Hi, next project: a CNC gantry for carving stone. The buyers are marble workshops that still cut lettering and reliefs by hand. They want a three-axis machine with a wet table and its own operator's console that can be rolled aside. We'd build about 20 a year. It's a middle-priced machine: solid, nothing fancy.

It should carve anywhere in 2,000 x 1,300 mm, on stone up to 350 mm thick and 2,000 kg, loaded from the front by forklift. Their clamping kits use M12 T-bolts. Tools run from 6 mm engraving points to 20 mm roughing cutters, up to 2 kg. Reckon on 300 N of side force in a cut, and the bit shouldn't give more than 0.2 mm under it. Travel at 30 m/min over the table and 5 m/min up and down. The tool must not drop on the stone when the power fails.

The bay is 3.5 m wide, 2.8 m deep and 2.6 m high, with everything that sticks out; the console and the drain hoses may lie outside it. Keep the dry weight under 2.5 t so that an ordinary forklift can place it. Supply is a 400 V three-phase socket fused at 32 A, with about 12 kW to spare. The cut runs wet all day. The water has to be reused, the slurry has to come out with a shovel, and spray should stay off the floor in front and behind. I want an emergency stop at the console and at both rear corners, to EN 60204-1. How you build it, and who makes what, is up to you.

---

## Two tonnes of stone, and a bit far below its guides

A 2,000 kg block 350 mm thick covers about 2.1 m², say 2.3 x 0.92 m. Laid across the table, it rests on only three cross members. That sizes the bed.

The 300 N cut sizes everything above. With the bit down at the table, the force acts 907 mm below the bridge beam's centre and twists the beam with 272 N m.

## Move the bridge, not the stone

| Choice | Taken | Alternative, and why it loses |
|---|---|---|
| Y axis | Bridge moves over a fixed table | A moving table needs 1.3 m of stone plus 1.3 m of travel, so 0.2 m of the bay is left for its frame. The same drives would give 2 t only 1.1 m/s² |
| Y rails | On two walls, 740 mm above the table | Low rails lie in the spray, and add long legs to the moving bridge |
| X and Y drive | Rack and pinion | A 25 mm screw on 2.6 m whirls near 500 rpm; a 10 mm lead needs 3,000 |
| Beam | 200 x 200 x 8 tube | 150 x 150 x 8 gives about 0.13 mm at the bit, against 0.05 |
| Z guides | Rails on the slide, blocks on the carriage | Rails on the carriage keep the bit 667 mm below the lower blocks at every height. This way it is 667 only at the bottom, and 267 at the top |

For the beam, 300 N bends it 0.017 mm (300 x 2,750³ / 48EI, I = 36 x 10⁶ mm⁴). Its twist adds 0.037 mm at the bit.

The slide needs ribs. A bare 180 x 19 plate would bend 300 x 667³ / (3 x 210,000 x 103,000) = 1.4 mm. Two 12 mm ribs, up to 100 deep, stand on its front; the carriage has two of 10 mm. With guides and frame, I estimate 0.15 mm at the bit.

## A table that is also a drain

Six 120 x 80 x 5 bearers span 2,632 mm. Three of them under the worst block take 6,700 N each: 6,700 x (2,632/4 − 2,300/8) = 2.5 kN m, or 42 MPa, with a sag of 2.4 mm. If the block lies off centre over them, the outermost takes about 10.4 kN: 65 MPa and 3.7 mm. So zero is taken after loading.

A 6 mm deck lies on them, with ten pairs of acacia bars on top. Each pair leaves a 14 mm slot for M12 T-bolts. The gaps between the pairs are 135 mm wide, so forks can run in them. The slats' top, at 530 mm, stands only 22 mm above the front rim, so the stone is set down on 25 mm battens along all the slats, which leave the forks 47 mm between the flap's hinges.

Water runs off the deck into a tray that falls 55 mm to a sump behind it. The sump holds a little over 110 litres (2,632 x 294 x 147 mm) and is open from above for the shovel. A weir keeps settled slurry out of the pump's chamber. Hinged flaps close front and rear. Longer ones would swing out past the bay, so a splash board 400 mm high stands just inside each raised flap and laps it, in guides on the walls. The weight of a plain channel would fall outside the flat of its foot, so the sheet steps 14 mm toward the table in its lower part. The board weighs 18 kg and lifts out upward, for the forks in front and the shovel behind.

## Force at each axis

Every axis has a 750 W, 2.4 N m servo; Y has one at each end of the bridge. On X and Y a 10:1 gearbox turns a 40 mm pinion: 2.4 x 10 x 0.95 / 0.020 = 1,140 N. Z has a 25 x 5 ball screw, which gives 2,700 N. I allow 2 m/s², with estimated masses.

| Axis | Moves | Needs | Has |
|---|---|---|---|
| Y, head at one end | 410 kg | about 810 N on the nearer drive | 1,140 N |
| X | 160 kg | 320 + 300 = 620 N | 1,140 N |
| Z | 70 kg | 690 + 140 + 300 = 1,130 N | 2,700 N |

The X and Y drives are limited to 1.8 times the motors' rated torque. The motors' threefold peak would put 68 N m on gearboxes rated at 45; the limit keeps it to 2.4 x 1.8 x 10 x 0.95 = 41 N m, and still leaves 2,050 N at each rack.

At 30 m/min the motors turn 2,390 of their 3,000 rpm. The slide's weight puts 690 x 5 / 2π = 0.55 N m on the screw, and a 3.2 N m spring brake holds it. A bridge that coasts into its end stops at 30 m/min brings 0.5 x 410 x 0.5² = 51 J to two rubber buffers rated at 57 J each.

The spindle is bought: 7.5 kW, 24,000 rpm, water-cooled, ER32. Its 3 N m equals 300 N at the rim of a 20 mm cutter.

## Making twenty a year

Twenty machines pay for no castings or press tools. Long accuracy comes from bars that are welded on first and milled afterwards.

| Pieces | Material | Process, and what it asks |
|---|---|---|
| Wall and bed frames | Steel S235 | Sawn tube, laser-cut and folded sheet, welded |
| Y, X and rack seats | S235 flat bar | Welded, stress-relieved, then milled: stock to remove |
| Saddles, X shelf | S235, 15 mm | Laser, grind, mill |
| Carriage plate, Z slide | S235, 19 mm | Laser, weld ribs, relieve, grind, mill |
| Drive plates, nut bracket | S235 | Milled, zinc-plated |
| Spindle clamp, manifold, cable guides, pinion guards | Aluminium 6061-T6 | Milled |
| Machine covers, splash boards, console shell | Steel DC01, 2 mm | Laser, fold, weld, powder-coat |
| Switchgear plate | Galvanised DX51D | Laser, tap |
| Slats | Acacia | Sawn, routed, painted |

Bought in: size 25 rails with sealed blocks, module 2 racks, pinions, gearboxes, servos, ball screw, spindle, energy chains, pump, cooler and switchgear.

## Lines and stopping

One energy chain runs along the right wall, a second behind the beam. Spindle cable, jacket hoses and tool water then hang in a loop inside the Z cover. The chains bend at about 108 mm and the loop at 98, only 7 diameters of the 14 mm spindle cable, so that cable must be a high-flex type.

Three stop buttons open one safety relay. Drives and spindle ramp down under control; after 3 s their torque and both contactors are cut.

## Putting it together, and getting back in

The walls are bolted to the bed, levelled and aligned, then dowelled. Rails, racks and saddles follow. The bridge is lowered on; 12.5 mm holes round its M10 screws take up the welded span before it is dowelled. Carriage, screw and slide come next, then the drives, which slide into mesh under four screws each. Covers, energy chains and splash boards go on last.

For service, slats and deck unscrew to repaint the tray, the strainer unscrews from above, and a hand-pull oiler feeds the guides.

## Check against the brief

| Target | Verdict |
|---|---|
| 2,000 x 1,300 mm | Met: 2,300 x 1,450 over the slats |
| 350 mm stone | Met with the 6 mm bit: it rises 400 above the slats, 25 clear of a stone on battens. Missed with a roughing cutter that stands out more than 52 mm (27 + 25), as the battens can't come out from under a stone: Z must gain at least the excess as upward travel, and its rails, screw, cover and hanging loop must be worked out for that |
| Loading from the front, console rolled aside | Not shown yet: under the heaviest stone the 25 mm battens leave the forks 47 − 3.7 = 43 mm, and common forks are 40 to 45 thick. The buyers' forks must be measured; thicker battens come off the bit's 25 mm of clearance. The console has four braked castors; its conduits' slack must be worked out |
| 2,000 kg | Met: at most 65 of S235's 235 MPa in the bearers; 1.2 kN average on each of 24 wall bolts, and if four carried it all, 24 x 1,200 / (4 x 84) = 86 MPa, where even class 4.6 yields in shear only at 138 |
| M12 T-bolts; tools to 20 mm and 2 kg | T-bolts fit the 14 mm slots; the pull that the acacia lips bear must be worked out. The spindle suits the tools: ER32 holds shanks to 20 mm, and 2 kg adds 24 N to Z's 1,130 of 2,700. Only the 6 mm collet is in the model yet; a set up to 20 mm must be added |
| 0.2 mm at 300 N | To be tested with thick cutters; estimate 0.15 without the tool's own bend. Missed with a 6 mm bit: standing 27 mm out, it bends at least another 300 x 27³ / (3 x 210,000 x 64) = 0.15 mm. So its feeds are set for 150 N at most, where machine and bit together give about (0.15 + 0.15) / 2 = 0.15 mm; test cuts must find those feeds, and the buyers must still say if they are fast enough |
| 30 and 5 m/min | Met: the motors allow 37 and 15 |
| No drop on power failure | Met: brake 3.2 against 0.55 N m |
| Bay | Met without a fence: 3.11 wide, 2.46 deep (2.63 while both flaps swing), 2.29 m high |
| Under 2.5 t | To be weighed; estimate 1.87 t |
| 32 A, 12 kW | To be tested: inverter 21 A plus two servo drives at 5 A make 31 A on the fullest phase. 12 kW isn't shown: ratings of 7.5 + 4 x 0.75 + 0.37 + 0.1 + 0.24 = 11.2 kW leave 0.8 for losses, so the load that runs at once must be worked out, and the inverter limited to suit |
| Water reused, slurry shovelled | Met in layout; settling to be tested |
| Spray kept in | To be tested in a wet trial. The raised flaps end only 160 mm above the slats, 350 + 25 − 160 = 215 below the top of the thickest stone. The splash boards end 510 above the slats in front and 450 behind, so at least 450 − 375 = 75 above that top; the trial must show whether that is enough |
| Three stops, EN 60204-1 | Buttons met without a fence; circuit to be tested |
| Middle price | Not costed |

Trade-offs:
- The X and Y rails and racks have no bellows, only the blocks' wipers and oil. This stays open: if slurry reaches them in the wet trial, they need covers.
- The 6 mm bit stands 27 mm out of its nut, which limits depth beside steep walls.

One risk I don't accept: the machine is open for loading, and nothing on it keeps people away from the moving bridge. It must come with a fence, gated in front for the forklift and behind for the shovel. The gates stay locked until bridge and spindle stand still, neither starts while a gate is open, and the rear stop buttons move outside; how that fits round the flaps, in the 0.39 m of width and 0.34 m of depth (0.17 while they swing) that the bay has left, must be worked out.

The model below still has only 400 mm of Z travel, and no fence. Fence, wet trial and the table's other open points hold up its release; the travel does so only if a roughing cutter stands out more than 52 mm.

design.py (build123d, millimetres) builds the pieces and their assembly, and ends with product, the parts list, where each made piece names the folder of its shop programs. Its other words: bodies: what moves as one, the first standing still; joins: how the copies of a body hold; joints: a tree, each at 0 in the pose drawn; loops: pins that close a linkage; couples: gears, screws, belts and cables; cables: drawn only; order: each copy with the way it comes from, and how far; show: about six seconds of the product at work; carries: the load of its use; yearly: how many are made in a year; spec: the ratings, loads, sizes and flows of such a product; drives: what moves each axis; tools: tool points with their payload; tolerances: datums, sizes and fits that matter, by piece. Part 1 of 5:

FILE: design.py
"""Three-axis stone carving router: a bridge on two walls over a wet slatted table, and its operator's console."""

import math
from collections import namedtuple

from build123d import *


X, Y, Z = Vector(1, 0, 0), Vector(0, 1, 0), Vector(0, 0, 1)

# ---------------------------------------------------------------- standard sizes

G14, G34, G112 = 13.16, 26.44, 47.8  # ISO 228 pipe threads G1/4, G3/4 and G1 1/2
PITCH = {3: 0.5, 4: 0.7, 5: 0.8, 6: 1, 8: 1.25, 10: 1.5, 12: 1.75, 24: 3, G14: 1.337, G34: 1.814, G112: 2.309}
CLEARANCE = {3: 3.4, 4: 4.5, 5: 5.5, 6: 6.6, 8: 9, 10: 11, 12: 14.5}
COUNTERBORE = {6: (11, 6.5), 8: (15, 9)}  # across, deep
SUNK_HEAD = 2.24  # ISO 10642, times the thread
COUNTERSINK, CHAIN_COUNTERSINK = SUNK_HEAD * 6, SUNK_HEAD * 5
WASHER = {6: (6.4, 12, 1.6), 8: (8.4, 16, 1.6), 10: (10.5, 20, 2), 12: (13, 24, 2.5)}  # ISO 7089
SLAT_WASHER = (6.4, 18, 1.6)  # ISO 7093
CLINCH_HOLE = 5.4  # M4 self-clinching nut
LEAD_IN, EARTH_STUD = 0.5, 12
DOWEL_D, DOWEL_L = 8, 24  # ISO 8740
BUFFER_D, BUFFER_L, BUFFER_STUD = 40, 32, 12  # takes 57 J at 9 kN, squeezed to half

RAIL_W, RAIL_H, RAIL_PITCH = 23, 22, 60  # HGR25 profile rail
BLOCK_W, BLOCK_L, BLOCK_H, BLOCK_HOLES = 48, 84, 40, 35  # HGH25CA block
MODULE, PINION_TEETH, RACK, RACK_HOLE = 2, 20, 24, 8
TOOTH_PITCH, PINION_R = math.pi * MODULE, MODULE * PINION_TEETH / 2
RACK_TO_PINION = RACK - MODULE + PINION_R  # from the rack's back
GEAR_RATIO, GEARBOX_L, GEARBOX_PILOT, GEARBOX_CIRCLE = 10, 100, 60, 70  # size 80 planetary gearbox
SERVO, SERVO_PILOT, SERVO_CIRCLE, SERVO_SHAFT = 80, 70, 90, 19  # 80 mm servo flange
SERVO_L, BRAKE_SERVO_L, SERVO_PLUG, SERVO_CABLE = 115, 160, 80, 13
SCREW_D, SCREW_LEAD, NUT_D, NUT_CIRCLE, NUT_FLANGE_T = 25, 5, 40, 51, 10  # SFU2505 ball screw
SCREW_BEARING = (20, 42, 12)  # 7004 and 6004
NOSE_BEARING, NOSE_BEARING_Z, TAIL_BEARING, TAIL_BEARING_Z = (40, 68, 15), -33, (25, 52, 15), 210  # pairs of 7008 and 7205
STATOR, STATOR_Z = (65, 108, 140), 50

# ---------------------------------------------------------------- walls: x outward from a wall's middle

WIDTH, DEPTH, HEIGHT = 2850, 2250, 1300
WALL, SKIN, CAP, SHEET = 100, 3, 6, 2
WALL_X, WALL_L = (WIDTH - WALL) / 2, DEPTH - 2 * CAP
INNER_X = WIDTH / 2 - WALL - SKIN
PLINTH_Z, PLINTH_H, PLINTH_T = 130, 440, 4
BAND, TOP_BEAM_H = 180, 150
MIDDLE_BEAM_T, TOP_BEAM_T = 5, 6
BAND_Z = [PLINTH_Z + PLINTH_H + k * BAND for k in range(4)]  # lower panel, middle beam, upper panel, top beam
POST = (60, 100, 5)
POST_Y = [-975, -440, 440, 975]
PAD, PAD_Z, PAD_BOLTS = (20, 60, 120), 450, 70  # their bolts lie above the tray, between the bearers
CORNER_PAD, CORNER_Y, CORNER_Z, CORNER_BOLTS = (20, 130, 190), 1075, 290, 140  # their bolts and dowels lie behind the bed panels
CORNER_PAD_Y = (WALL_L - CORNER_PAD[1]) / 2
FOOT_BLOCK, FOOT_BLOCK_H, FOOT_X = 70, 25, -12
Y_SEAT_Z, Y_SEAT_T, Y_LAND = BAND_Z[3] + TOP_BEAM_H, 10, 2
Y_RAIL_Z, Y_RAIL_X, Y_RAIL_L = Y_SEAT_Z + Y_SEAT_T, -38, 2200
Y_RACK_X, Y_RACK_TEETH = WALL / 2 - RACK, 352  # it ends short of the round corners that the cutter leaves at the wall's caps
Y_STOP, Y_STOP_X, Y_BUFFER_X, Y_BUFFER_Z, DOG = (40, 15, 45), 3, 6, 1300, (16, 30, 6)
DRIP, DRIP_L, DRIP_Z = 20, 2126, 512
STOP_BOX, STOP_PLATE_T, STOP_GLAND = (68, 94, 52), 8, (0, -65, 20)
LEFT_STOP_Z, RIGHT_STOP_Y = 1000, 2150
FLAP_STOP, FLAP_STOP_Z = (40, 40, 70), (570, 510)  # front, rear
BOARD_GUIDE, SPLASH_BOARD = (20, 24, 200), (2630, 16, 400)  # both stand on the flap stops
BOARD_STEP = (160, 180)  # from the board's foot; it ends within the guides
KEEPER, KEEPER_X = (40, 16, 20), 1347

# ---------------------------------------------------------------- bed

BED_SIDE_T, BED_TUBE_T = 6, 4
BED_L = 2 * (INNER_X - BED_SIDE_T)
CROSS, SILL_Z, RIM_TOP = 100, 82, 508
BED_GAP = RIM_TOP - SILL_Z - 2 * CROSS
BED_POST, BED_POST_X = 80, [-900, -300, 300, 900]
BED_PANEL_Z = (170, 470)
BED_PANEL_SCREW_Z = (340, 450)  # in the posts and in the rim
RIM_STOP, RIM_STOP_X, RIM_STOP_TOP = (20, 20, 100), (-1223, 1115), 575
DECK, DECK_Y, DECK_TOP = (2350, 1620, 6), 1025, 490
BEARER, BEARERS = (80, 120, 5), 6
SLATS, SLAT_PITCH, SLAT_BAR = 10, 245, (48, 1580, 40)
T_SLOT, T_REBATE = 14, (9, 21)  # takes M12 T-bolts
TRAY_Z, TRAY_R = (440, 335, 280, 250), 6
SUMP_Y, SUMP_Z, SUMP_T = (1850, DEPTH - CROSS), 120, 3  # open from above, behind the deck
SUMP_LIP_Z, CURB_Z, WEIR_X, WEIR_Z = 270, 320, 900, 235  # it is filled to the lip: 110 litres
DRAINS, SUCTION_AT, FLOAT_AT = [(0, 2080), (1000, 2080)], (1120, 2020), (1230, 1930)
PIPE_Z, DRAIN_BEND, SUCTION_BEND, SOCKET = 51, (G112, 42, 57, 210), (33.7, 27, 38, 60), (G34, 34, 20)  # bends: outside, bore, radius, reach
FLAP_TUBE, FLAP_L, FLAP_TUBES, FLAP_GAP = (20, 60, 2), 2630, 3, 2
HINGE_D, HINGE_L, HINGE_X = 16, 50, [-990, 0, 990]
BOLT_DROP, BOLT_THROW = 155, 25
SERVICE_RAIL, SERVICE_Y, SERVICE_Z, SERVICE_SPAN = (10, 920, 30), 1750, 360, 280
SERVICE_UNITS = {"box": (-320, 160), "cooler": (40, 260), "pump": (350, 100)}  # place along the rails, hole spacing
BOX_FLOOR, BOX_ENTRY_X, BOX_ENTRY_Z = -100, (40, -45), 56  # where the two conduits enter the junction box

# ---------------------------------------------------------------- bridge

X_RANGE, Y_RANGE, Z_RANGE = (-1850, 450), (-550, 950), (-200, 200)
SADDLE_Y, SADDLE_Z, SADDLE_T = 1085, Y_RAIL_Z + BLOCK_H, 15
SADDLE_X, SADDLE_L, Y_BLOCK_SPAN = (-135, 120), 314, 220
Y_PINION_X = Y_RACK_X + RACK_TO_PINION
Y_SWITCH_X, Y_SWITCH_SPAN, SWITCH_GAP, SWITCH_L = 15, 200, 2, 70
SWITCH_TRIP = 3  # past each end of an axis, ahead of its buffer
X_OVERRUN, Y_OVERRUN = 7, 5  # from the end of travel to the buffer
STRIKER, X_STOP = (35, 40, 30), (45, 45, 84)
DRIVE_PLATE, DRIVE_BOLTS, DRIVE_NOTCH, DRIVE_SLOT = (84, 150, 12), (50, 120), 84, (13, 9)
DRIVE_BORE, PILOT_DEPTH = 46, 3.5
GUARD, GUARD_X, GUARD_POCKET = (56, 96, 32), 14, (50, 29)  # its open side runs 4 from the rack's teeth
BEAM_FOOT_X, BEAM_FOOT_T, BEAM_BOLT_X = (SADDLE_X[0], -3), 12, -100
BEAM, BEAM_WALL, BEAM_L, BEAM_Y, BEAM_CAP_T = 200, 8, 2 * WALL_X, 1065, 6
BEAM_Z = SADDLE_Z + SADDLE_T + BEAM_FOOT_T + BEAM / 2
X_SEAT, X_RAIL_L, X_RAIL_SPAN = (25, 9.5), 2620, 140
X_SEAT_L, X_SEAT_W, X_SHOULDER = 1320, 30, (6, 2)  # two bars lie end to end under each rail
X_RACK_Y, X_RACK_TEETH = -12, 382  # from the beam's middle
STOP_POST, STOP_POST_H, STOP_POST_X = 40, 168, 1352
HOUSING_LUG = (40, 80, 4)
HOUSING_X, HOUSING_L, HOUSING_H, HOUSING_R, HOUSING_BEVEL = (-63, 128), 324, 247, 8, (58, 45)

# ---------------------------------------------------------------- energy chains

LINK, LINK_W, LINK_H, LINK_BEND, LOOP_HINGES = 70, 76, 42, 36, 5
LINK_STOP, LINK_PLAY, LINK_SHOULDER = 42, 4, 24  # degrees that a link can bend inward and backward; from a pin to the link's body
LOOP_H = LINK * sum(math.sin(math.radians(LINK_BEND * k)) for k in range(LOOP_HINGES))
TROUGH_W, TROUGH_H, TROUGH_T, ARM, ARM_T = 90, 42, 3, 30, 3
X_CHAIN_X, X_CHAIN_Y, X_CHAIN_Z, X_CHAIN_RUNS = -32, 1294, 1497, (5, 15)  # fixed end; links below and above
X_TROUGH, X_TROUGH_ARMS, X_TROUGH_ARM_L = (-1330, 1200), [-1190, -420, 350, 1120], 170
TOW_DROP, TOW_T = 210, 8
Y_CHAIN_X, Y_CHAIN_Y, Y_CHAIN_RUNS = 1472, 1305, (8, 7)
Y_CHAIN_Z = SADDLE_Z - TOW_DROP + LINK_H / 2 - LOOP_H
Y_TROUGH, Y_TROUGH_ARMS, Y_TROUGH_ARM_L = (360, 1320), [450, 830, 1210], 90
LANES = {  # diameter; place across the chain, and toward the inside of its loop
    "spindle": (14, -22, -8), "water": (10, -9, -8), "jacket in": (8, 1, -8), "jacket out": (8, 10, -8), "head hub": (6, 18, -8), "oil": (4, 25, -8), "bridge hub": (6, 25, -8),
    "Z servo": (SERVO_CABLE, -21, 8), "X servo": (SERVO_CABLE, -7, 8), "left servo": (SERVO_CABLE, 7, 8), "right servo": (SERVO_CABLE, 21, 8), "earth": (4, 14, -1)}

# ---------------------------------------------------------------- head: x across, y up from the beam's middle, z forward from the X blocks

HEAD_X, HEAD_Y = 700, BEAM_Y - BEAM / 2 - X_SEAT[1] - BLOCK_H
PLATE_T, CARRIAGE_W, CARRIAGE_Y = 19, 216, (-285, 605)
X_BLOCK_SPAN, Z_RAIL_SPAN, Z_BLOCK_Y, RISER = 124, 140, (-240, 0), (50, 70, 25)
RISER_SHOULDER, RAIL_REBATE = (3, 5), 2
CARRIAGE_RIB_T, CARRIAGE_RIB = 10, [(CARRIAGE_Y[0], 80), (100, 80), (590, 25)]  # height, depth
BUFFER_BLOCK, X_BUFFER_Y, X_BUFFER_Z = (146, 45, 45), -15, -25
LOW_SWITCH_L, LOW_SWITCH_THREAD = 42, 34
CABLE_WINDOW, CABLE_WINDOW_AT = (38, 76), (67, 527)
SCREW_Z, FIXED_SUPPORT_Y, FLOATING_SUPPORT_L, SUPPORT_BOLTS = PLATE_T + 34, 500, 26, 70  # BK20 and BF20 supports
MOTOR_BRACKET = (160, 100, 20)
Z_RAIL_Z = PLATE_T + RISER[2] + BLOCK_H
SLIDE_Z, SLIDE_W, SLIDE_Y = Z_RAIL_Z - RAIL_REBATE, 180, (-555, 280)
SLIDE_RIB_T, SLIDE_RIB_SPAN = 12, 164
SLIDE_RIB = [(SLIDE_Y[0], 25), (-440, 62), (-165, 62), (-120, 100), (100, 100), (SLIDE_Y[1], 30)]  # height, depth
Z_RAIL_L, Z_RAIL_Y = 760, sum(Z_BLOCK_Y) / 2  # centred on the blocks, whose wipers stay on the rails up to both stops
RAIL_SHOULDERS = ((RAIL_W - Z_RAIL_SPAN) / 2, (Z_RAIL_SPAN - RAIL_W) / 2 - 1)
NUT_BRACKET, NUT_Y, NUT_SEAT = (76, 53, 40), 240, NUT_D + 0.6  # the nut finds the screw's line before its flange is tightened
NUT_OFFSET = SLIDE_Z - SCREW_Z
SHELF_W, SHELF_L = 210, 240
SHELF_Z = BEAM_Z + BEAM / 2 + X_SEAT[1] + BLOCK_H
X_PINION_Y = BEAM_Y + X_RACK_Y + RACK_TO_PINION - HEAD_Y
X_SWITCH_SPAN, X_SWITCH_Y = 90, 85
X_COVER, X_COVER_FOOT = (150, 230, 215), 24
X_CABLE_WAY = (110, 85)
Z_COVER_D, Z_COVER_Y, Z_COVER_H = 295, -290, 1145
Z_COVER_SCREWS = [-230, 40, 310, 580]
TOW_X, TOW_Y, TOW_ARM_L, TOW_FLANGE, TOW_FOOT = 15, 495, 410, (40, 130, 10), (120, 114, 5)
SPINDLE_D, SPINDLE_OFFSET, SPINDLE_Z, SPINDLE_L, SPINDLE_CAP = 125, 77, 870, 250, 40
SPINDLE_Y = HEAD_Y - SLIDE_Z - PLATE_T - SPINDLE_OFFSET
COLLET_Z, TOOL_TIP_Z = -113, -140  # from the underside of the spindle's body
CLAMP_D, CLAMP_H, CLAMP_Z, CLAMP_FOOT, CLAMP_LUG, CLAMP_SLIT, CLAMP_BLEND = 143, 90, 885, 100, (36, 94), 3, 12
MANIFOLD, MANIFOLD_Z, MANIFOLD_WINDOW, NOZZLE_SPAN = (208, 92, 36), 1230, (84, 28), 172
MANIFOLD_STEM, MANIFOLD_ARM = 124, 28  # it stands between the slide's ribs and reaches over them
WATER_PIPE_L, WATER_INLET_X, SPINDLE_PORT_Y, JACKET_X = 230, 56, 42, 26
CABLE_CLAMP, CABLE_CLAMP_Z, CABLE_PINCH = (130, 15, 20), 1590, 0.4
HANG_R, HANG_Z = 98, 1435  # the lines' hanging loop: 7 diameters of the spindle's cable
HEAD_LINES = {lane: (x, LANES[lane][0]) for lane, x in (("spindle", 0), ("water", WATER_INLET_X), ("jacket in", -JACKET_X), ("jacket out", JACKET_X))}  # x, across

# ---------------------------------------------------------------- console: x across its front, y toward its back

CONSOLE_AT, CONSOLE_TURN = (823, -652), -75
CONSOLE_W, CONSOLE_D, CONSOLE_Z, CONSOLE_H = 640, 500, 60, 1275
CONSOLE_IN = CONSOLE_W - 2 * SHEET
DOOR_TOP, NOSE, NOSE_Z, DESK_Z, DESK_D, HEAD_TOP_Y = 765, 25, 822, 908, 268, 388
DESK_LINE = [(0, DOOR_TOP), (-NOSE, NOSE_Z), (-NOSE, DESK_Z), (DESK_D, DESK_Z)]
SCREEN_TILT = math.degrees(math.atan2(CONSOLE_H - DESK_Z, HEAD_TOP_Y - DESK_D))
SCREEN, GLASS, SCREEN_CUT, KEY_SWITCH_X = (360, 300), (331, 267), (336, 268), 248  # the cut-out takes a 15 inch module, 327 x 254, in its case
SIDE_SWITCH, PANEL_HOLE = (235, 812), 22.5  # IEC 60947 22 mm mounting hole
DOOR_W, DOOR_Z, DOOR_FLANGE, DOOR_OPEN = 629, (65, 762), 12, 98
DOOR_FRAME_Y, DOORWAY, DOOR_SEAL = (15, 18), (572, 665), (10, 15)  # the lock squeezes the seal by 2
DOOR_HINGE, DOOR_HINGE_Z = (311, 6), (180, 650)
LOCK_AT, LOCK_D = (-267, 394), 19
FAN, FAN_CUT, FAN_Z = 144, 116, 217
OUTLET_Z = 1100
CONSOLE_STOP = (360, 958)  # the box beside the screen
HANDLE_Z, HANDLE_SPAN = 870, 170
CASTOR_SPAN, CASTOR_Y = 560, (45, 455)
CASTORS = [(s * CASTOR_SPAN / 2, y) for s in (-1, 1) for y in CASTOR_Y]
CASTOR_BAR = (CONSOLE_IN, 40, 6)
CONDUIT, CONDUIT_D, CONDUIT_THREAD = Vector(200, CONSOLE_D, 104), 42, 50  # 36 inside, filled to 23%
SERVO_CONDUIT, SERVO_CONDUIT_D, SERVO_CONDUIT_THREAD = Vector(100, CONSOLE_D, 108), 54, 63  # 48 inside, filled to 36%
MAINS, MAINS_D, MAINS_THREAD = Vector(-200, CONSOLE_D, 104), 20, 32
MOUNTING_PLATE, MOUNTING_Z, PILLAR = (560, 620, 4), 440, (25, 20)
SERVO_DRIVE, SERVO_DRIVES = (55, 160, 170), [(-210 + 70 * k, 180) for k in range(4)]
INVERTER, INVERTER_AT = (140, 240, 180), (150, 160)
COMPUTER, COMPUTER_AT = (190, 180, 60), (-150, 190)
RESISTOR, RESISTOR_AT = (265, 60, 30), (-105, 42)
DUCT_Y, DIN_Y, DIN_L, TERMINALS_AT, TERMINALS_L = -20, -115, 540, (160, -235), 180
DIN_UNITS = {  # wide, deep, places
    "Breaker": (72, 70, [(-229, DIN_Y)]), "Contactor": (45, 90, [(-168, DIN_Y), (-121, DIN_Y)]), "Branch breakers": (158, 70, [(-17, DIN_Y)]), "Pump starter": (45, 120, [(87, DIN_Y)]),
    "Safety relay": (45, 110, [(137, DIN_Y)]), "Power supply": (60, 120, [(200, DIN_Y)]), "Terminal row": (130, 45, [TERMINALS_AT])}
MOTION_BOARD, MOTION_BOARD_AT = (160, 100), (-170, -235)
RELAY_BOARD, RELAY_BOARD_AT, BOARD_T, STANDOFF = (100, 80), (-10, -235), 1.6, 12
RELAY_TERMINALS = {"supply": (-30, 33), "inputs": (25, 33), "brake": (-30, -33), "valve": (30, -33)}

# ---------------------------------------------------------------- holes

Holes = namedtuple("Holes", "kind d points along depth blind sink pitch", defaults=(False, None, None))


def grid(wide, long, z=0, at=(0, 0)):
    """The corners of a rectangle; two points if one side is 0."""
    return sorted({(at[0] + i * wide / 2, at[1] + j * long / 2, z) for i in (-1, 1) for j in (-1, 1)})


def row(count, pitch):
    return [(k - (count - 1) / 2) * pitch for k in range(count)]


def circle_of(d, z, angles=(45, 135, 225, 315)):
    return [(d / 2 * math.cos(math.radians(a)), d / 2 * math.sin(math.radians(a)), z) for a in angles]


def rail_row(length):
    return row(int(length - 20) // RAIL_PITCH + 1, RAIL_PITCH)


def rack_row(teeth):
    return row(round(teeth / 20), 20 * TOOTH_PITCH)


def level(points, z):
    return [(x, y, z) for x, y, _ in points]


def tapped(m, points, along, depth, blind=False, pitch=None):
    return Holes("tap", m, points, along, depth, blind, pitch=pitch or PITCH[m])


def clear(m, points, along, depth, sunk=False):
    return Holes("drill", CLEARANCE[m], points, along, depth, sink=COUNTERBORE[m] if sunk else None)


def reamed(points, along, depth, blind=False):
    return Holes("ream", DOWEL_D, points, along, depth, blind)


def drill_size(h):
    return round(h.d - h.pitch + 0.01, 1) if h.kind == "tap" else h.d - 0.2 * (h.kind == "ream")


def drill_depth(h):
    """How deep the drill's full diameter goes."""
    return h.depth + 3 * h.pitch if h.blind and h.kind == "tap" else h.depth


def rail_holes(length):
    return Holes("drill", 7, [(x, 0, RAIL_H) for x in rail_row(length)], -Z, RAIL_H, sink=(11, 9))


def rack_holes(teeth):
    return Holes("drill", 7, [(x, RACK_HOLE, RACK) for x in rack_row(teeth)], -Z, RACK, sink=(11, 7))


def support_holes(span):
    return Holes("drill", 9, grid(SUPPORT_BOLTS, span, 40), -Z, 40, sink=(14, 8.5))


def tab_holes(size):
    return clear(4, grid(0, size[1] + 16, 3), -Z, 3)


def board_holes(size):
    return Holes("drill", 3.2, grid(size[0] - 10, size[1] - 10, BOARD_T), -Z, BOARD_T)


def service_holes(unit):
    return Holes("drill", 7.5, grid(SERVICE_UNITS[unit][1], SERVICE_SPAN, 4), -Z, 4)


def din_holes(length, t=1):
    return clear(4, [(x, 0, t) for x in row(2 + length // 500, min(240, length - 24))], -Z, t)


WALL_POST_TAP = tapped(5, [(POST[0] / 2, 0, BAND / 2)], -X, POST[2])
WALL_PANEL_HOLES = Holes("drill", 6.5, [(SKIN, y, BAND / 2) for y in POST_Y], -X, SKIN)
FOOT_TAP = tapped(24, [(0, 0, FOOT_BLOCK_H)], -Z, FOOT_BLOCK_H)
WALL_BOLTS = [(y, PAD_Z + z) for y in POST_Y for z in row(2, PAD_BOLTS)] + [(y, z) for y, z, _ in grid(2 * CORNER_Y, CORNER_BOLTS, 0, (0, CORNER_Z))]
WALL_DOWELS = [(y, CORNER_Z) for y in row(2, 2 * CORNER_Y)]
PAD_TAPS = tapped(12, [(-PAD[0] / 2, 0, PAD[2] / 2 + z) for z in row(2, PAD_BOLTS)], X, PAD[0])
CORNER_PAD_DOWEL = reamed([(-CORNER_PAD[0] / 2, CORNER_Y - CORNER_PAD_Y, CORNER_PAD[2] / 2)], X, CORNER_PAD[0])
CORNER_PAD_TAPS = tapped(12, [(x, y, at + z) for x, y, at in CORNER_PAD_DOWEL.points for z in row(2, CORNER_BOLTS)], X, CORNER_PAD[0])
BED_SIDE_BOLTS = clear(12, [(0, y, z - SILL_Z) for y, z in WALL_BOLTS], X, BED_SIDE_T)
BED_SIDE_DOWELS = reamed([(0, y, z - SILL_Z) for y, z in WALL_DOWELS], X, BED_SIDE_T)
BED_POST_TAP = tapped(5, [(0, -BED_POST / 2, BED_PANEL_SCREW_Z[0] - SILL_Z - CROSS)], Y, BED_TUBE_T)
RIM_TAPS = tapped(5, [(x, -CROSS / 2, BED_PANEL_SCREW_Z[1] - RIM_TOP + CROSS / 2) for x in row(6, 500)], Y, BED_TUBE_T)
BED_PANEL_HOLES = Holes("drill", 6.5, [(x, -SHEET / 2, z - BED_PANEL_Z[0]) for xs, z in zip((BED_POST_X, [p[0] for p in RIM_TAPS.points]), BED_PANEL_SCREW_Z) for x in xs], Y, SHEET)
Y_SEAT_TAPS = tapped(6, [(Y_RAIL_X, y, Y_SEAT_T) for y in rail_row(Y_RAIL_L)] + [(Y_RACK_X + RACK_HOLE, y, Y_SEAT_T) for y in rack_row(Y_RACK_TEETH)], -Z, Y_SEAT_T)
Y_STOP_TAP = tapped(8, [(Y_BUFFER_X - Y_STOP_X, -Y_STOP[1] / 2, Y_BUFFER_Z - Y_RAIL_Z - Y_LAND)], Y, Y_STOP[1])
STOP_BOX_HOLES = Holes("drill", CLEARANCE[4], grid(0, 76, STOP_BOX[2]), -Z, STOP_BOX[2], sink=(9, STOP_BOX[2] - 5))
STOP_PLATE_TAPS = tapped(4, level(STOP_BOX_HOLES.points, STOP_PLATE_T), -Z, STOP_PLATE_T)
KEEPER_HOLE = Holes("drill", 10, [(-KEEPER[0] / 2, 0, KEEPER[2] / 2)], X, KEEPER[0])
SLAT_HOLES = Holes("drill", 7, [(4, y, SLAT_BAR[2]) for y in row(3, 690)], -Z, SLAT_BAR[2], sink=(19, 23.5))
SLAT_BARS = [(x + s * (T_SLOT + SLAT_BAR[0]) / 2, s) for x in row(SLATS, SLAT_PITCH) for s in (-1, 1)]
DECK_TAPS = tapped(6, [(x + s * u, y, DECK[2]) for x, s in SLAT_BARS for u, y, _ in SLAT_HOLES.points], -Z, DECK[2])
BEARER_Y = row(BEARERS, (DECK[1] - BEARER[0]) / (BEARERS - 1))
BEARER_TAPS = tapped(6, [(x + math.copysign(35, x), 0, BEARER[1] / 2) for x in row(SLATS, SLAT_PITCH)[::3]], -Z, BEARER[2])  # under the slats
DECK_HOLES = Holes("countersunk", CLEARANCE[6], [(x, y, DECK[2]) for y in BEARER_Y for x, _, _ in BEARER_TAPS.points], -Z, DECK[2])
BOLT_CASE_TAPS = tapped(4, [(-x, -HINGE_D / 2, z) for x in (20, 88) for z in (-15, 15)], Y, 5)
FLAP_HOLES = clear(4, [(s * (FLAP_L / 2 + x), -FLAP_TUBE[0] / 2, z + FLAP_GAP + 2.5 * FLAP_TUBE[1] - BOLT_DROP) for s in (-1, 1) for x, _, z in BOLT_CASE_TAPS.points if z > 0], Y, FLAP_TUBE[0])
FLAP_SPACER_HOLES = Holes("drill", 7.5, [(x, -y, z) for x, y, z in FLAP_HOLES.points], -Y, FLAP_TUBE[2])
SERVICE_TAPS = tapped(6, [(SERVICE_RAIL[0] / 2, y + v, SERVICE_RAIL[2] / 2) for y, span in SERVICE_UNITS.values() for v in row(2, span)], -X, SERVICE_RAIL[0])

SADDLE_BLOCK_HOLES = clear(6, [p for y in row(2, Y_BLOCK_SPAN) for p in grid(BLOCK_HOLES, BLOCK_HOLES, SADDLE_T, (Y_RAIL_X, y))], -Z, SADDLE_T, True)
BEAM_FOOT_TAPS = tapped(10, grid(46, 280, 0, (BEAM_BOLT_X, 0)), Z, BEAM_FOOT_T)
BEAM_FOOT_DOWELS = reamed(grid(0, 280, 0, (BEAM_BOLT_X, 0)), Z, BEAM_FOOT_T)
SADDLE_TOW_HOLES = clear(6, [p for span in (200, 280) for p in grid(0, span, SADDLE_T, (95, 0))], -Z, SADDLE_T)
SADDLE_BOLT_HOLES = Holes("drill", 12.5, BEAM_FOOT_TAPS.points, Z, SADDLE_T)  # wide, to take up the welded frame's span
SADDLE_DOWELS = reamed(BEAM_FOOT_DOWELS.points, Z, SADDLE_T)
STRIKER_Y = row(2, SADDLE_L - STRIKER[1])
STRIKER_TAPS = tapped(8, grid(0, 18, STRIKER[2]), -Z, STRIKER[2])
SADDLE_STRIKER_HOLES = clear(8, [(Y_BUFFER_X, at + y, SADDLE_T) for at in STRIKER_Y for _, y, _ in STRIKER_TAPS.points], -Z, SADDLE_T, True)
SADDLE_SWITCH_TAPS = tapped(12, grid(0, Y_SWITCH_SPAN, SADDLE_T, (Y_SWITCH_X, 0)), -Z, SADDLE_T, pitch=1)
DRIVE_PLATE_TAPS = tapped(8, grid(*DRIVE_BOLTS, DRIVE_PLATE[2]), -Z, DRIVE_PLATE[2])
DRIVE_PLATE_HOLES = clear(6, circle_of(GEARBOX_CIRCLE, 0), Z, DRIVE_PLATE[2], True)
GUARD_HOLES = clear(6, grid(0, 78, 0, (10, 0)), Z, GUARD[2], True)
GUARD_TAPS = tapped(6, level(GUARD_HOLES.points, DRIVE_PLATE[2]), -Z, DRIVE_PLATE[2])
SERVO_HOLES = clear(5, circle_of(SERVO_CIRCLE, 8), -Z, 8)
X_SEAT_TAPS = tapped(6, [(x, 0, X_SEAT[1]) for x in rail_row(X_SEAT_L)], -Z, X_SEAT[1])
RACK_SEAT_TAPS = tapped(6, [(x, RACK_HOLE - RACK / 2, X_SEAT[1]) for x in rack_row(X_RACK_TEETH)], -Z, X_SEAT[1])
STOP_POST_TAPS = tapped(5, [(0, -STOP_POST / 2, STOP_POST_H / 2 + z) for z in row(2, X_RAIL_SPAN)], Y, 10, True)
HOUSING_LUG_TAP = tapped(5, [(0, HOUSING_LUG[1] / 2, 14)], -Y, HOUSING_LUG[2])
HOUSING_HOLES = [Holes("drill", 6.5, [(STOP_POST_X - WALL_X, s * HOUSING_L / 2, BEAM_FOOT_T + BEAM / 2 + z) for z in row(2, X_RAIL_SPAN)], Y * -s, SHEET) for s in (-1, 1)]
HUB_HOLES, OILER_HOLES = clear(5, grid(100, 0, 4), -Z, 4), clear(5, grid(150, 0, 4), -Z, 4)
BEAM_UNITS = [(1000, HUB_HOLES), (780, OILER_HOLES)]  # on the beam's back
BEAM_UNIT_Z = -35
BEAM_TAPS = tapped(5, [(x + p[0], BEAM / 2, BEAM_UNIT_Z) for x, h in BEAM_UNITS for p in h.points], -Y, BEAM_WALL)
CHAIN_END_HOLES = clear(5, grid(0, 40, 5 - LINK_H / 2, (50, 0)), -Z, 5)
ANCHOR_INSET, TOW_HOLE = LINK - CHAIN_END_HOLES.points[0][0], CHAIN_END_HOLES.points[0][0]
X_TROUGH_HOLES = clear(5, grid(0, 40, 0, (X_CHAIN_X - ANCHOR_INSET - sum(X_TROUGH) / 2, 0)), -Z, TROUGH_T)
Y_TROUGH_HOLES = clear(5, grid(0, 40, 0, (Y_CHAIN_Y - ANCHOR_INSET - sum(Y_TROUGH) / 2, 0)), -Z, TROUGH_T)
X_TOW = X_CHAIN_X + LINK * (X_CHAIN_RUNS[1] - X_CHAIN_RUNS[0] - 1) + TOW_HOLE
Y_TOW = Y_CHAIN_Y + LINK * (Y_CHAIN_RUNS[1] - Y_CHAIN_RUNS[0] - 1) + TOW_HOLE
Y_TOW_TAPS = [tapped(6, [(x, y, 0) for x, y, _ in SADDLE_TOW_HOLES.points if y > 0], -Z, TOW_T),
              tapped(5, grid(40, 0, -TOW_DROP - TOW_T, (Y_CHAIN_X - WALL_X, Y_TOW - SADDLE_Y)), Z, TOW_T)]
TOW_POST_Y, TOW_POST_Z = HEAD_Y + TOW_FLANGE[2] + TOW_ARM_L + ARM / 2, X_CHAIN_Z + LOOP_H - LINK_H / 2
TOW_POST_L = 260
TOW_FOOT_AT = (HEAD_X - 25, X_CHAIN_Y + 24)
TOW_FOOT_TAPS = tapped(5, grid(0, 40, TOW_FOOT[2], (X_TOW - TOW_FOOT_AT[0], X_CHAIN_Y - TOW_FOOT_AT[1])), -Z, TOW_FOOT[2])
TOW_FLANGE_HOLES = clear(8, grid(0, 100, TOW_FLANGE[2]), -Z, TOW_FLANGE[2])

X_BLOCKS = grid(X_BLOCK_SPAN, X_RAIL_SPAN)
Z_BLOCKS = [(x, y) for x in row(2, Z_RAIL_SPAN) for y in Z_BLOCK_Y]
SUPPORTS = [(0, 0), (FIXED_SUPPORT_Y + 17.5, 19)]  # height, hole spacing: floating, fixed
HEAD_HUB_Y = 290
CARRIAGE_X_HOLES = clear(6, [p for b in X_BLOCKS for p in grid(BLOCK_HOLES, BLOCK_HOLES, PLATE_T, b)], -Z, PLATE_T, True)
CARRIAGE_Z_HOLES = clear(6, [p for b in Z_BLOCKS for p in grid(BLOCK_HOLES, BLOCK_HOLES, 0, b)], Z, PLATE_T, True)
CARRIAGE_SHELF_HOLES = clear(6, [(x, SHELF_Z + SADDLE_T / 2 - BEAM_Z, PLATE_T) for x in row(4, 56)], -Z, PLATE_T, True)
CARRIAGE_SUPPORT_TAPS = tapped(8, [p for y, span in SUPPORTS for p in grid(SUPPORT_BOLTS, span, PLATE_T, (0, y))], -Z, PLATE_T)
CARRIAGE_SWITCH_TAP = tapped(12, [(-28, NUT_Y + NUT_BRACKET[2] + Z_RANGE[1] + SWITCH_TRIP, 0)], Z, PLATE_T, pitch=1)
LOW_SWITCH_TAP = tapped(12, [(0, NUT_Y - NUT_FLANGE_T + Z_RANGE[0] - SWITCH_TRIP, 0)], Z, PLATE_T, pitch=1)  # the nut's flange trips it
SUPPORT_DOWELS = reamed(grid(SUPPORT_BOLTS, 0, PLATE_T, (0, -(FLOATING_SUPPORT_L + DOWEL_D) / 2)), -Z, PLATE_T)  # the floating support stands on them
RAIL_KEY_HOLES = Holes("drill", 9, [(Z_RAIL_SPAN / 2, y, PLATE_T) for y in (-150, 200)], -Z, PLATE_T)  # a key reaches the right rail's screws through them
BUFFER_TAPS = [tapped(8, [(s * BUFFER_BLOCK[0] / 2, 0, BUFFER_BLOCK[2] + X_BUFFER_Z)], X * -s, 15, True) for s in (-1, 1)]
BUFFER_BLOCK_TAPS = tapped(8, [(x, -7, BUFFER_BLOCK[2]) for x in row(3, 20)], -Z, 17, True)
CARRIAGE_BUFFER_HOLES = clear(8, [(x, X_BUFFER_Y + y, PLATE_T) for x, y, _ in BUFFER_BLOCK_TAPS.points], -Z, PLATE_T, True)
MOTOR_BRACKET_HOLES = clear(8, grid(104, 0, MOTOR_BRACKET[2], (0, SCREW_Z - PLATE_T / 2)), -Z, MOTOR_BRACKET[2], True)
MOTOR_BRACKET_DOWELS = reamed(grid(140, 0, MOTOR_BRACKET[2], (0, SCREW_Z - PLATE_T / 2)), -Z, MOTOR_BRACKET[2])
MOTOR_BRACKET_TAPS = tapped(5, circle_of(SERVO_CIRCLE, MOTOR_BRACKET[2]), -Z, 10, True)
CARRIAGE_FITTING_HOLES = [
    CARRIAGE_SWITCH_TAP, LOW_SWITCH_TAP, SUPPORT_DOWELS, RAIL_KEY_HOLES,
    tapped(8, [(TOW_X, TOW_Y + y, 0) for _, y, _ in TOW_FLANGE_HOLES.points], Z, PLATE_T),
    tapped(5, [(x, HEAD_HUB_Y, 0) for x, _, _ in HUB_HOLES.points], Z, 10, True)]
CARRIAGE_EDGE_HOLES = [
    tapped(8, [(x, CARRIAGE_Y[1], PLATE_T / 2) for x, _, _ in MOTOR_BRACKET_HOLES.points], -Y, 17, True),
    reamed([(x, CARRIAGE_Y[1], PLATE_T / 2) for x, _, _ in MOTOR_BRACKET_DOWELS.points], -Y, 14, True),
    *[tapped(5, [(s * CARRIAGE_W / 2, y, PLATE_T / 2) for y in Z_COVER_SCREWS], X * -s, 10, True) for s in (-1, 1)]]
RISER_HOLES = clear(6, grid(BLOCK_HOLES, BLOCK_HOLES, RISER[2]), -Z, RISER[2])
X_COVER_HOLES = Holes("drill", 6.5, grid(0, 150, SHEET, (15, 0)), -Z, SHEET)
SHELF_SWITCH_TAPS = tapped(12, grid(X_SWITCH_SPAN, 0, SADDLE_T, (0, X_SWITCH_Y)), -Z, SADDLE_T, pitch=1)
SHELF_COVER_TAPS = tapped(5, [(s * (X_COVER[0] / 2 + x), X_COVER[1] / 2 + y, SADDLE_T) for s in (-1, 1) for x, y, _ in X_COVER_HOLES.points], -Z, SADDLE_T)
SHELF_EDGE_TAPS = tapped(6, [(x, 0, SADDLE_T / 2) for x, _, _ in CARRIAGE_SHELF_HOLES.points], Y, 15, True)
SHELF_LEAD_HOLE = Holes("drill", 16, [(0, 13, SADDLE_T)], -Z, SADDLE_T)
NUT_HOLES = clear(6, circle_of(NUT_CIRCLE, -NUT_FLANGE_T), Z, NUT_FLANGE_T)
NUT_BRACKET_TAPS = [tapped(6, level(NUT_HOLES.points, 0), Z, 12, True), tapped(8, [(x, -NUT_OFFSET, 28) for x in row(2, 56)], Y, 17, True)]
NUT_BRACKET_DOWELS = reamed([(x, -NUT_OFFSET, 11) for x in row(2, 60)], Y, 14, True)
CLAMP_FOOT_TAPS = tapped(8, [(x, SPINDLE_OFFSET, CLAMP_H / 2 + z) for x in row(2, 82) for z in row(2, 56)], -Y, 17, True)
CLAMP_HOLES = clear(8, [(CLAMP_LUG[0] / 2, 12 - CLAMP_LUG[1], CLAMP_H / 2 + z) for z in row(3, 30)], -X, CLAMP_LUG[0] / 2, True)
CLAMP_TAPS = tapped(8, CLAMP_HOLES.points, -X, CLAMP_LUG[0])
MANIFOLD_PLUG_TAPS = [tapped(G14, [(s * MANIFOLD[0] / 2, 0, MANIFOLD[2] / 2)], X * -s, 10) for s in (-1, 1)]
MANIFOLD_PORT_TAPS = [tapped(G14, grid(NOZZLE_SPAN, 0), Z, 10), tapped(G14, [(WATER_INLET_X, 0, MANIFOLD[2])], -Z, 10)]
MANIFOLD_FOOT_TAPS = tapped(6, [(x, SPINDLE_OFFSET, MANIFOLD[2] / 2) for x in row(2, 100)], -Y, 15, True)
MANIFOLD_WAYS = [Holes("drill", drill_size(h), h.points, h.along, depth, True) for taps, depth in ((MANIFOLD_PLUG_TAPS, MANIFOLD[0] / 2 + 1), (MANIFOLD_PORT_TAPS, 16)) for h in taps]
CABLE_CLAMP_HOLES = clear(5, [(x, CABLE_CLAMP[1], CABLE_CLAMP[2] / 2) for x in row(2, 82)], -Y, CABLE_CLAMP[1])
SLIDE_RAIL_TAPS = tapped(6, [(x, Z_RAIL_Y + y, RAIL_REBATE) for x in row(2, Z_RAIL_SPAN) for y in rail_row(Z_RAIL_L)], Z, 10, True)
SLIDE_NUT_HOLES = clear(8, [(x, NUT_Y + z, PLATE_T) for x, _, z in NUT_BRACKET_TAPS[1].points], -Z, PLATE_T, True)
SLIDE_NUT_DOWELS = reamed([(x, NUT_Y + z, PLATE_T) for x, _, z in NUT_BRACKET_DOWELS.points], -Z, PLATE_T)
SLIDE_CLAMP_HOLES = clear(8, [(x, CLAMP_Z + z - BEAM_Z, 0) for x, _, z in CLAMP_FOOT_TAPS.points], Z, PLATE_T, True)
SLIDE_MANIFOLD_HOLES = clear(6, [(x, MANIFOLD_Z + z - BEAM_Z, 0) for x, _, z in MANIFOLD_FOOT_TAPS.points], Z, PLATE_T, True)
SLIDE_CABLE_TAPS = tapped(5, [(x, CABLE_CLAMP_Z + z - BEAM_Z, 0) for x, _, z in CABLE_CLAMP_HOLES.points], Z, PLATE_T)
SLIDE_HANG_HOLES = Holes("drill", 7, [(0, y, 0) for y in (-420, -100, 220)], Z, PLATE_T)  # hold the plate on the mill and in the paint shop

SCREEN_HOLES = clear(4, grid(SCREEN[0] - 14, SCREEN[1] - 14, 4), -Z, 4)
FAN_HOLES = clear(4, grid(FAN - 14, FAN - 14, 4), -Z, 4)
FAN_NUT_HOLES = Holes("drill", CLINCH_HOLE, [(x, 0, FAN_Z + y) for x, y, _ in FAN_HOLES.points], Y, SHEET)
OUTLET_NUT_HOLES = Holes("drill", CLINCH_HOLE, [(x, CONSOLE_D, OUTLET_Z + y) for x, y, _ in FAN_HOLES.points], -Y, SHEET)
HINGE_TAPS = tapped(4, [(-7, DOOR_FRAME_Y[0] - DOOR_HINGE[1], z - 15) for z in row(2, 16)], -Y, 3)
DOOR_FRAME_HOLES = Holes("drill", 5, [(DOOR_HINGE[0] + x, DOOR_FRAME_Y[1], at + z) for at in DOOR_HINGE_Z for x, _, z in HINGE_TAPS.points], -Y, DOOR_FRAME_Y[1] - DOOR_FRAME_Y[0])
MOUNTING_HOLES = Holes("drill", 7.5, grid(MOUNTING_PLATE[0] - 30, MOUNTING_PLATE[1] - 30, MOUNTING_PLATE[2]), -Z, MOUNTING_PLATE[2])
DUCT_HOLES, RESISTOR_HOLES = din_holes(DIN_L, 2), clear(4, grid(RESISTOR[0] - 16, 0, 3), -Z, 3)
PANEL_UNITS = [*[(at, tab_holes(SERVO_DRIVE)) for at in SERVO_DRIVES], (INVERTER_AT, tab_holes(INVERTER)), (RESISTOR_AT, RESISTOR_HOLES),
               ((0, DIN_Y), din_holes(DIN_L)), (TERMINALS_AT, din_holes(TERMINALS_L)), ((0, DUCT_Y), DUCT_HOLES)]
PANEL_BOARDS = [(MOTION_BOARD_AT, board_holes(MOTION_BOARD)), (RELAY_BOARD_AT, board_holes(RELAY_BOARD))]
MOUNTING_TAPS = tapped(4, [(u + x, v + y, MOUNTING_PLATE[2]) for (u, v), h in PANEL_UNITS for x, y, _ in h.points], -Z, MOUNTING_PLATE[2])
STANDOFF_HOLES = Holes("drill", 4.2, [(u + x, v + y, MOUNTING_PLATE[2]) for (u, v), h in PANEL_BOARDS for x, y, _ in h.points], -Z, MOUNTING_PLATE[2])
PILLAR_TAP = tapped(6, [(0, 0, PILLAR[1])], -Z, 12, True)
COMPUTER_NUT_HOLES = Holes("drill", CLINCH_HOLE, [(COMPUTER_AT[0] + x, COMPUTER_AT[1] + y, CONSOLE_Z + SHEET) for x, y, _ in tab_holes(COMPUTER).points], -Z, SHEET)
SCREEN_FACE = Pos(0, (DESK_D + HEAD_TOP_Y) / 2, (DESK_Z + CONSOLE_H) / 2) * Rot(SCREEN_TILT, 0, 0)
SCREEN_NUT_HOLES = Holes("drill", CLINCH_HOLE, [tuple((SCREEN_FACE * Pos(x, y)).position) for x, y, _ in SCREEN_HOLES.points], -Plane(SCREEN_FACE).z_dir, SHEET)
CASTOR_BAR_HOLES = clear(10, grid(CASTOR_SPAN, 0, CASTOR_BAR[2]), -Z, CASTOR_BAR[2])
HANDLE_HOLES = clear(6, [(x, SHEET - NOSE, HANDLE_Z) for x in row(2, HANDLE_SPAN)], -Y, SHEET)
DESK_GROMMET, DESK_GROMMET_D, DESK_LEADS = (245, 235, DESK_Z), 20, (3, -3)


# ---------------------------------------------------------------- features, used inside BuildPart

def aim(point, way):
    """A place at the point, with its z along the way."""
    return Plane(origin=point, z_dir=way).location


def block(x, y, z, mode=Mode.ADD):
    """A box. Each size is a width about the origin, or (from, to)."""
    spans = [s if isinstance(s, tuple) else (-s / 2, s / 2) for s in (x, y, z)]
    with Locations(tuple((a + b) / 2 for a, b in spans)):
        Box(*(b - a for a, b in spans), mode=mode)


def rod(d, start, end, way=Z, at=((0, 0, 0),), mode=Mode.ADD):
    with Locations(*[aim(Vector(p) + way * ((start + end) / 2), way) for p in at]):
        Cylinder(d / 2, end - start, mode=mode)


def bore(d, start, end, way=Z, at=((0, 0, 0),)):
    rod(d, start, end, way, at, Mode.SUBTRACT)


def taper(d0, d1, start, end, way=Z, at=((0, 0, 0),), mode=Mode.ADD):
    with Locations(*[aim(Vector(p) + way * ((start + end) / 2), way) for p in at]):
        Cone(d0 / 2, d1 / 2, end - start, mode=mode)


def lead_in(d, points, along):
    taper(d + 2 * LEAD_IN, d, 0, LEAD_IN, along, points, Mode.SUBTRACT)


def prism(sketch, plane, start, end, mode=Mode.ADD):
    extrude(plane.offset(start) * sketch, end - start, dir=plane.z_dir, mode=mode)


def outline(*points):
    with BuildSketch(mode=Mode.PRIVATE) as sketch:
        Polygon(*points, align=None)
    return sketch.sketch


def rounded(wide, high, r, at=(0, 0)):
    with BuildSketch(mode=Mode.PRIVATE) as sketch:
        with Locations(at):
            RectangleRounded(wide, high, r)
    return sketch.sketch


def slots(long, wide, points, turn=0):
    with BuildSketch(mode=Mode.PRIVATE) as sketch:
        with Locations(*[p[:2] for p in points]):
            SlotOverall(long, wide, rotation=turn)
    return sketch.sketch


def hexagon(flats):
    with BuildSketch(mode=Mode.PRIVATE) as sketch:
        RegularPolygon(flats / 2, 6, major_radius=False)
    return sketch.sketch


def folded(points, t, r):
    """The section of bent sheet: one face follows the points, the metal lies to their left, r is the inside radius."""
    face = [Vector(p) for p in points]
    left = [Z.cross((b - a).normalized()) for a, b in zip(face, face[1:])]
    back = [p + (m + n) * (t / (1 + m.dot(n))) for p, m, n in zip(face, left[:1] + left, left + left[-1:])]
    with BuildSketch(mode=Mode.PRIVATE) as sketch:
        Polygon(*face, *back[::-1], align=None)
        for k in range(1, len(face) - 1):
            outer, inner = (face[k], back[k]) if left[k - 1].cross(left[k]).Z > 0 else (back[k], face[k])
            for corner, radius in ((inner, r), (outer, r + t)):
                fillet(sketch.vertices().sort_by_distance(corner)[0], radius)
    return sketch.sketch


def drill(*tables):
    for h in tables:
        bore(h.d, 0, h.depth, h.along, h.points)
        if h.sink:
            bore(h.sink[0], 0, h.sink[1], h.along, h.points)
        if h.kind == "ream":
            lead_in(h.d, h.points, h.along)
        if h.kind == "countersunk":
            taper(COUNTERSINK, h.d, 0, (COUNTERSINK - h.d) / 2, h.along, h.points, Mode.SUBTRACT)
        if h.blind:
            d, depth = drill_size(h), drill_depth(h)
            bore(d, 0, depth, h.along, h.points)
            taper(d, 0, depth, depth + 0.3 * d, h.along, h.points, Mode.SUBTRACT)


def tube(wide, high, wall, plane, start, end, *holes):
    """Cold-formed hollow section, EN 10219."""
    with BuildPart() as part:
        prism(rounded(wide, high, 2 * wall), plane, start, end)
        prism(rounded(wide - 2 * wall, high - 2 * wall, wall), plane, start, end, Mode.SUBTRACT)
        drill(*holes)
    return part.part


def bar(size, *holes):
    """Flat bar or plate that stands on z = 0."""
    with BuildPart() as part:
        block(size[0], size[1], (0, size[2]))
        drill(*holes)
    return part.part


def rib(edge, t):
    """A plate on edge along y, from its depth at each height."""
    with BuildPart() as part:
        prism(outline((edge[0][0], 0), (edge[-1][0], 0), *edge[::-1]), Plane.YZ, -t / 2, t / 2)
    return part.part


# ---------------------------------------------------------------- walls

def make_wall_plinth():
    with BuildPart() as part:
        prism(folded([(-WALL / 2, 0), (WALL / 2, 0), (WALL / 2, PLINTH_H), (-WALL / 2, PLINTH_H)], PLINTH_T, 5), Plane.XZ, -WALL_L / 2, WALL_L / 2)
        bore(28, 0, PLINTH_T, at=[(FOOT_X, y, 0) for y in POST_Y])
    return part.part


def make_plinth_post():
    return tube(*POST, Plane.XY, 0, PLINTH_H - 2 * PLINTH_T)


def make_wall_post():
    return tube(*POST, Plane.XY, 0, BAND, WALL_POST_TAP)


def make_middle_beam():
    return tube(WALL, BAND, MIDDLE_BEAM_T, Plane.XZ, -WALL_L / 2, WALL_L / 2)


def make_top_beam():
    return tube(WALL, TOP_BEAM_H, TOP_BEAM_T, Plane.XZ, -WALL_L / 2, WALL_L / 2)


def make_wall_skin():
    with BuildPart() as part:
        block((0, SKIN), WALL_L, (0, Y_RAIL_Z - PLINTH_Z))
        bore(18, 0, SKIN, X, [(0, y, z - PLINTH_Z) for y, z in WALL_BOLTS + WALL_DOWELS])
    return part.part


def make_drip_strip():
    """Welded tight along its top edge, it sheds the wall's water over the seam at the bed's side."""
    with BuildPart() as part:
        prism(folded([(-DRIP, 0), (0, DRIP), (0, 2 * DRIP)], SHEET, SHEET), Plane.XZ, *row(2, DRIP_L))
    return part.part


def make_wall_cap():
    return bar((WALL + SKIN, CAP, HEIGHT - PLINTH_Z))


def make_wall_panel():
    with BuildPart() as part:
        block((0, SKIN), WALL_L - 4, (1, BAND - 1))
        drill(WALL_PANEL_HOLES)
    return part.part


def make_wall_pad():
    return bar(PAD, PAD_TAPS)


def make_corner_pad():
    return bar(CORNER_PAD, CORNER_PAD_TAPS, CORNER_PAD_DOWEL)


def make_foot_block():
    return bar((FOOT_BLOCK, FOOT_BLOCK, FOOT_BLOCK_H), FOOT_TAP)

def make_y_seat():
    """Rail and rack bear against the two shoulders of the land."""
    with BuildPart() as part:
        block(WALL, WALL_L, (0, Y_SEAT_T))
        block((Y_RAIL_X + RAIL_W / 2, Y_RACK_X), WALL_L, (Y_SEAT_T, Y_SEAT_T + Y_LAND))
        drill(Y_SEAT_TAPS)
    return part.part


def make_y_stop():
    return bar(Y_STOP, Y_STOP_TAP)


def make_switch_dog():
    return bar(DOG)


def make_flap_stop():
    return bar(FLAP_STOP)


def make_board_guide():
    """The end of a splash board drops into it from above."""
    reach, wide, high = BOARD_GUIDE
    with BuildPart() as part:
        prism(folded([(-reach, -wide / 2), (0, -wide / 2), (0, wide / 2), (-reach, wide / 2)], SKIN, 3), Plane.XY, 0, high)
    return part.part


def make_splash_board():
    """The step puts its weight over its foot, and lets it bear on both sides of the guides."""
    long, deep, high = SPLASH_BOARD
    low, top = BOARD_STEP
    with BuildPart() as part:
        prism(folded([(deep, high), (0, high), (0, top), (deep - SHEET, low), (deep - SHEET, SHEET), (0, SHEET)], SHEET, SHEET), Plane.YZ, *row(2, long))
    return part.part


def make_bolt_keeper():
    return bar(KEEPER, KEEPER_HOLE)


def make_service_bar():
    return bar(SERVICE_RAIL, SERVICE_TAPS)


def make_stop_plate():
    return bar((60, STOP_BOX[1], STOP_PLATE_T), STOP_PLATE_TAPS)


def trough(ends, holes):
    with BuildPart() as part:
        side, top = TROUGH_W / 2, TROUGH_H - TROUGH_T
        prism(folded([(-side, top), (-side, -TROUGH_T), (side, -TROUGH_T), (side, top)], TROUGH_T, 3), Plane.YZ, *row(2, ends[1] - ends[0]))
        drill(holes)
    return part.part


def make_y_trough():
    return trough(Y_TROUGH, Y_TROUGH_HOLES)


def make_y_trough_arm():
    return tube(ARM, ARM, ARM_T, Plane.YZ, 0, Y_TROUGH_ARM_L)


# ---------------------------------------------------------------- bed

def make_bed_side():
    with BuildPart() as part:
        block((0, BED_SIDE_T), DEPTH, (0, RIM_TOP - SILL_Z))
        drill(BED_SIDE_BOLTS, BED_SIDE_DOWELS)
    return part.part


def make_cross_tube():
    return tube(CROSS, CROSS, BED_TUBE_T, Plane.YZ, -BED_L / 2, BED_L / 2)


def make_rim_tube():
    return tube(CROSS, CROSS, BED_TUBE_T, Plane.YZ, -BED_L / 2, BED_L / 2, RIM_TAPS)


def make_rim_stop():
    return bar(RIM_STOP)


def make_bed_post():
    return tube(BED_POST, BED_POST, BED_TUBE_T, Plane.XY, 0, BED_GAP, BED_POST_TAP)


def make_bed_panel():
    return bar((BED_L, SHEET, BED_PANEL_Z[1] - BED_PANEL_Z[0]), BED_PANEL_HOLES)


def make_bearer():
    return tube(*BEARER, Plane.YZ, -BED_L / 2, BED_L / 2, BEARER_TAPS)


def make_deck():
    """It is screwed on once the tray is painted, and comes off again to renew that coat."""
    return bar(DECK, DECK_TAPS, DECK_HOLES)


def make_water_tray():
    """Falls from the rim to the sump."""
    with BuildPart() as part:
        lip = SUMP_Y[0] - SHEET - CROSS
        prism(folded([(y, z - TRAY_Z[0]) for y, z in zip((0, 0, lip, lip), TRAY_Z)], SHEET, TRAY_R), Plane.YZ, -BED_L / 2, BED_L / 2)
    return part.part
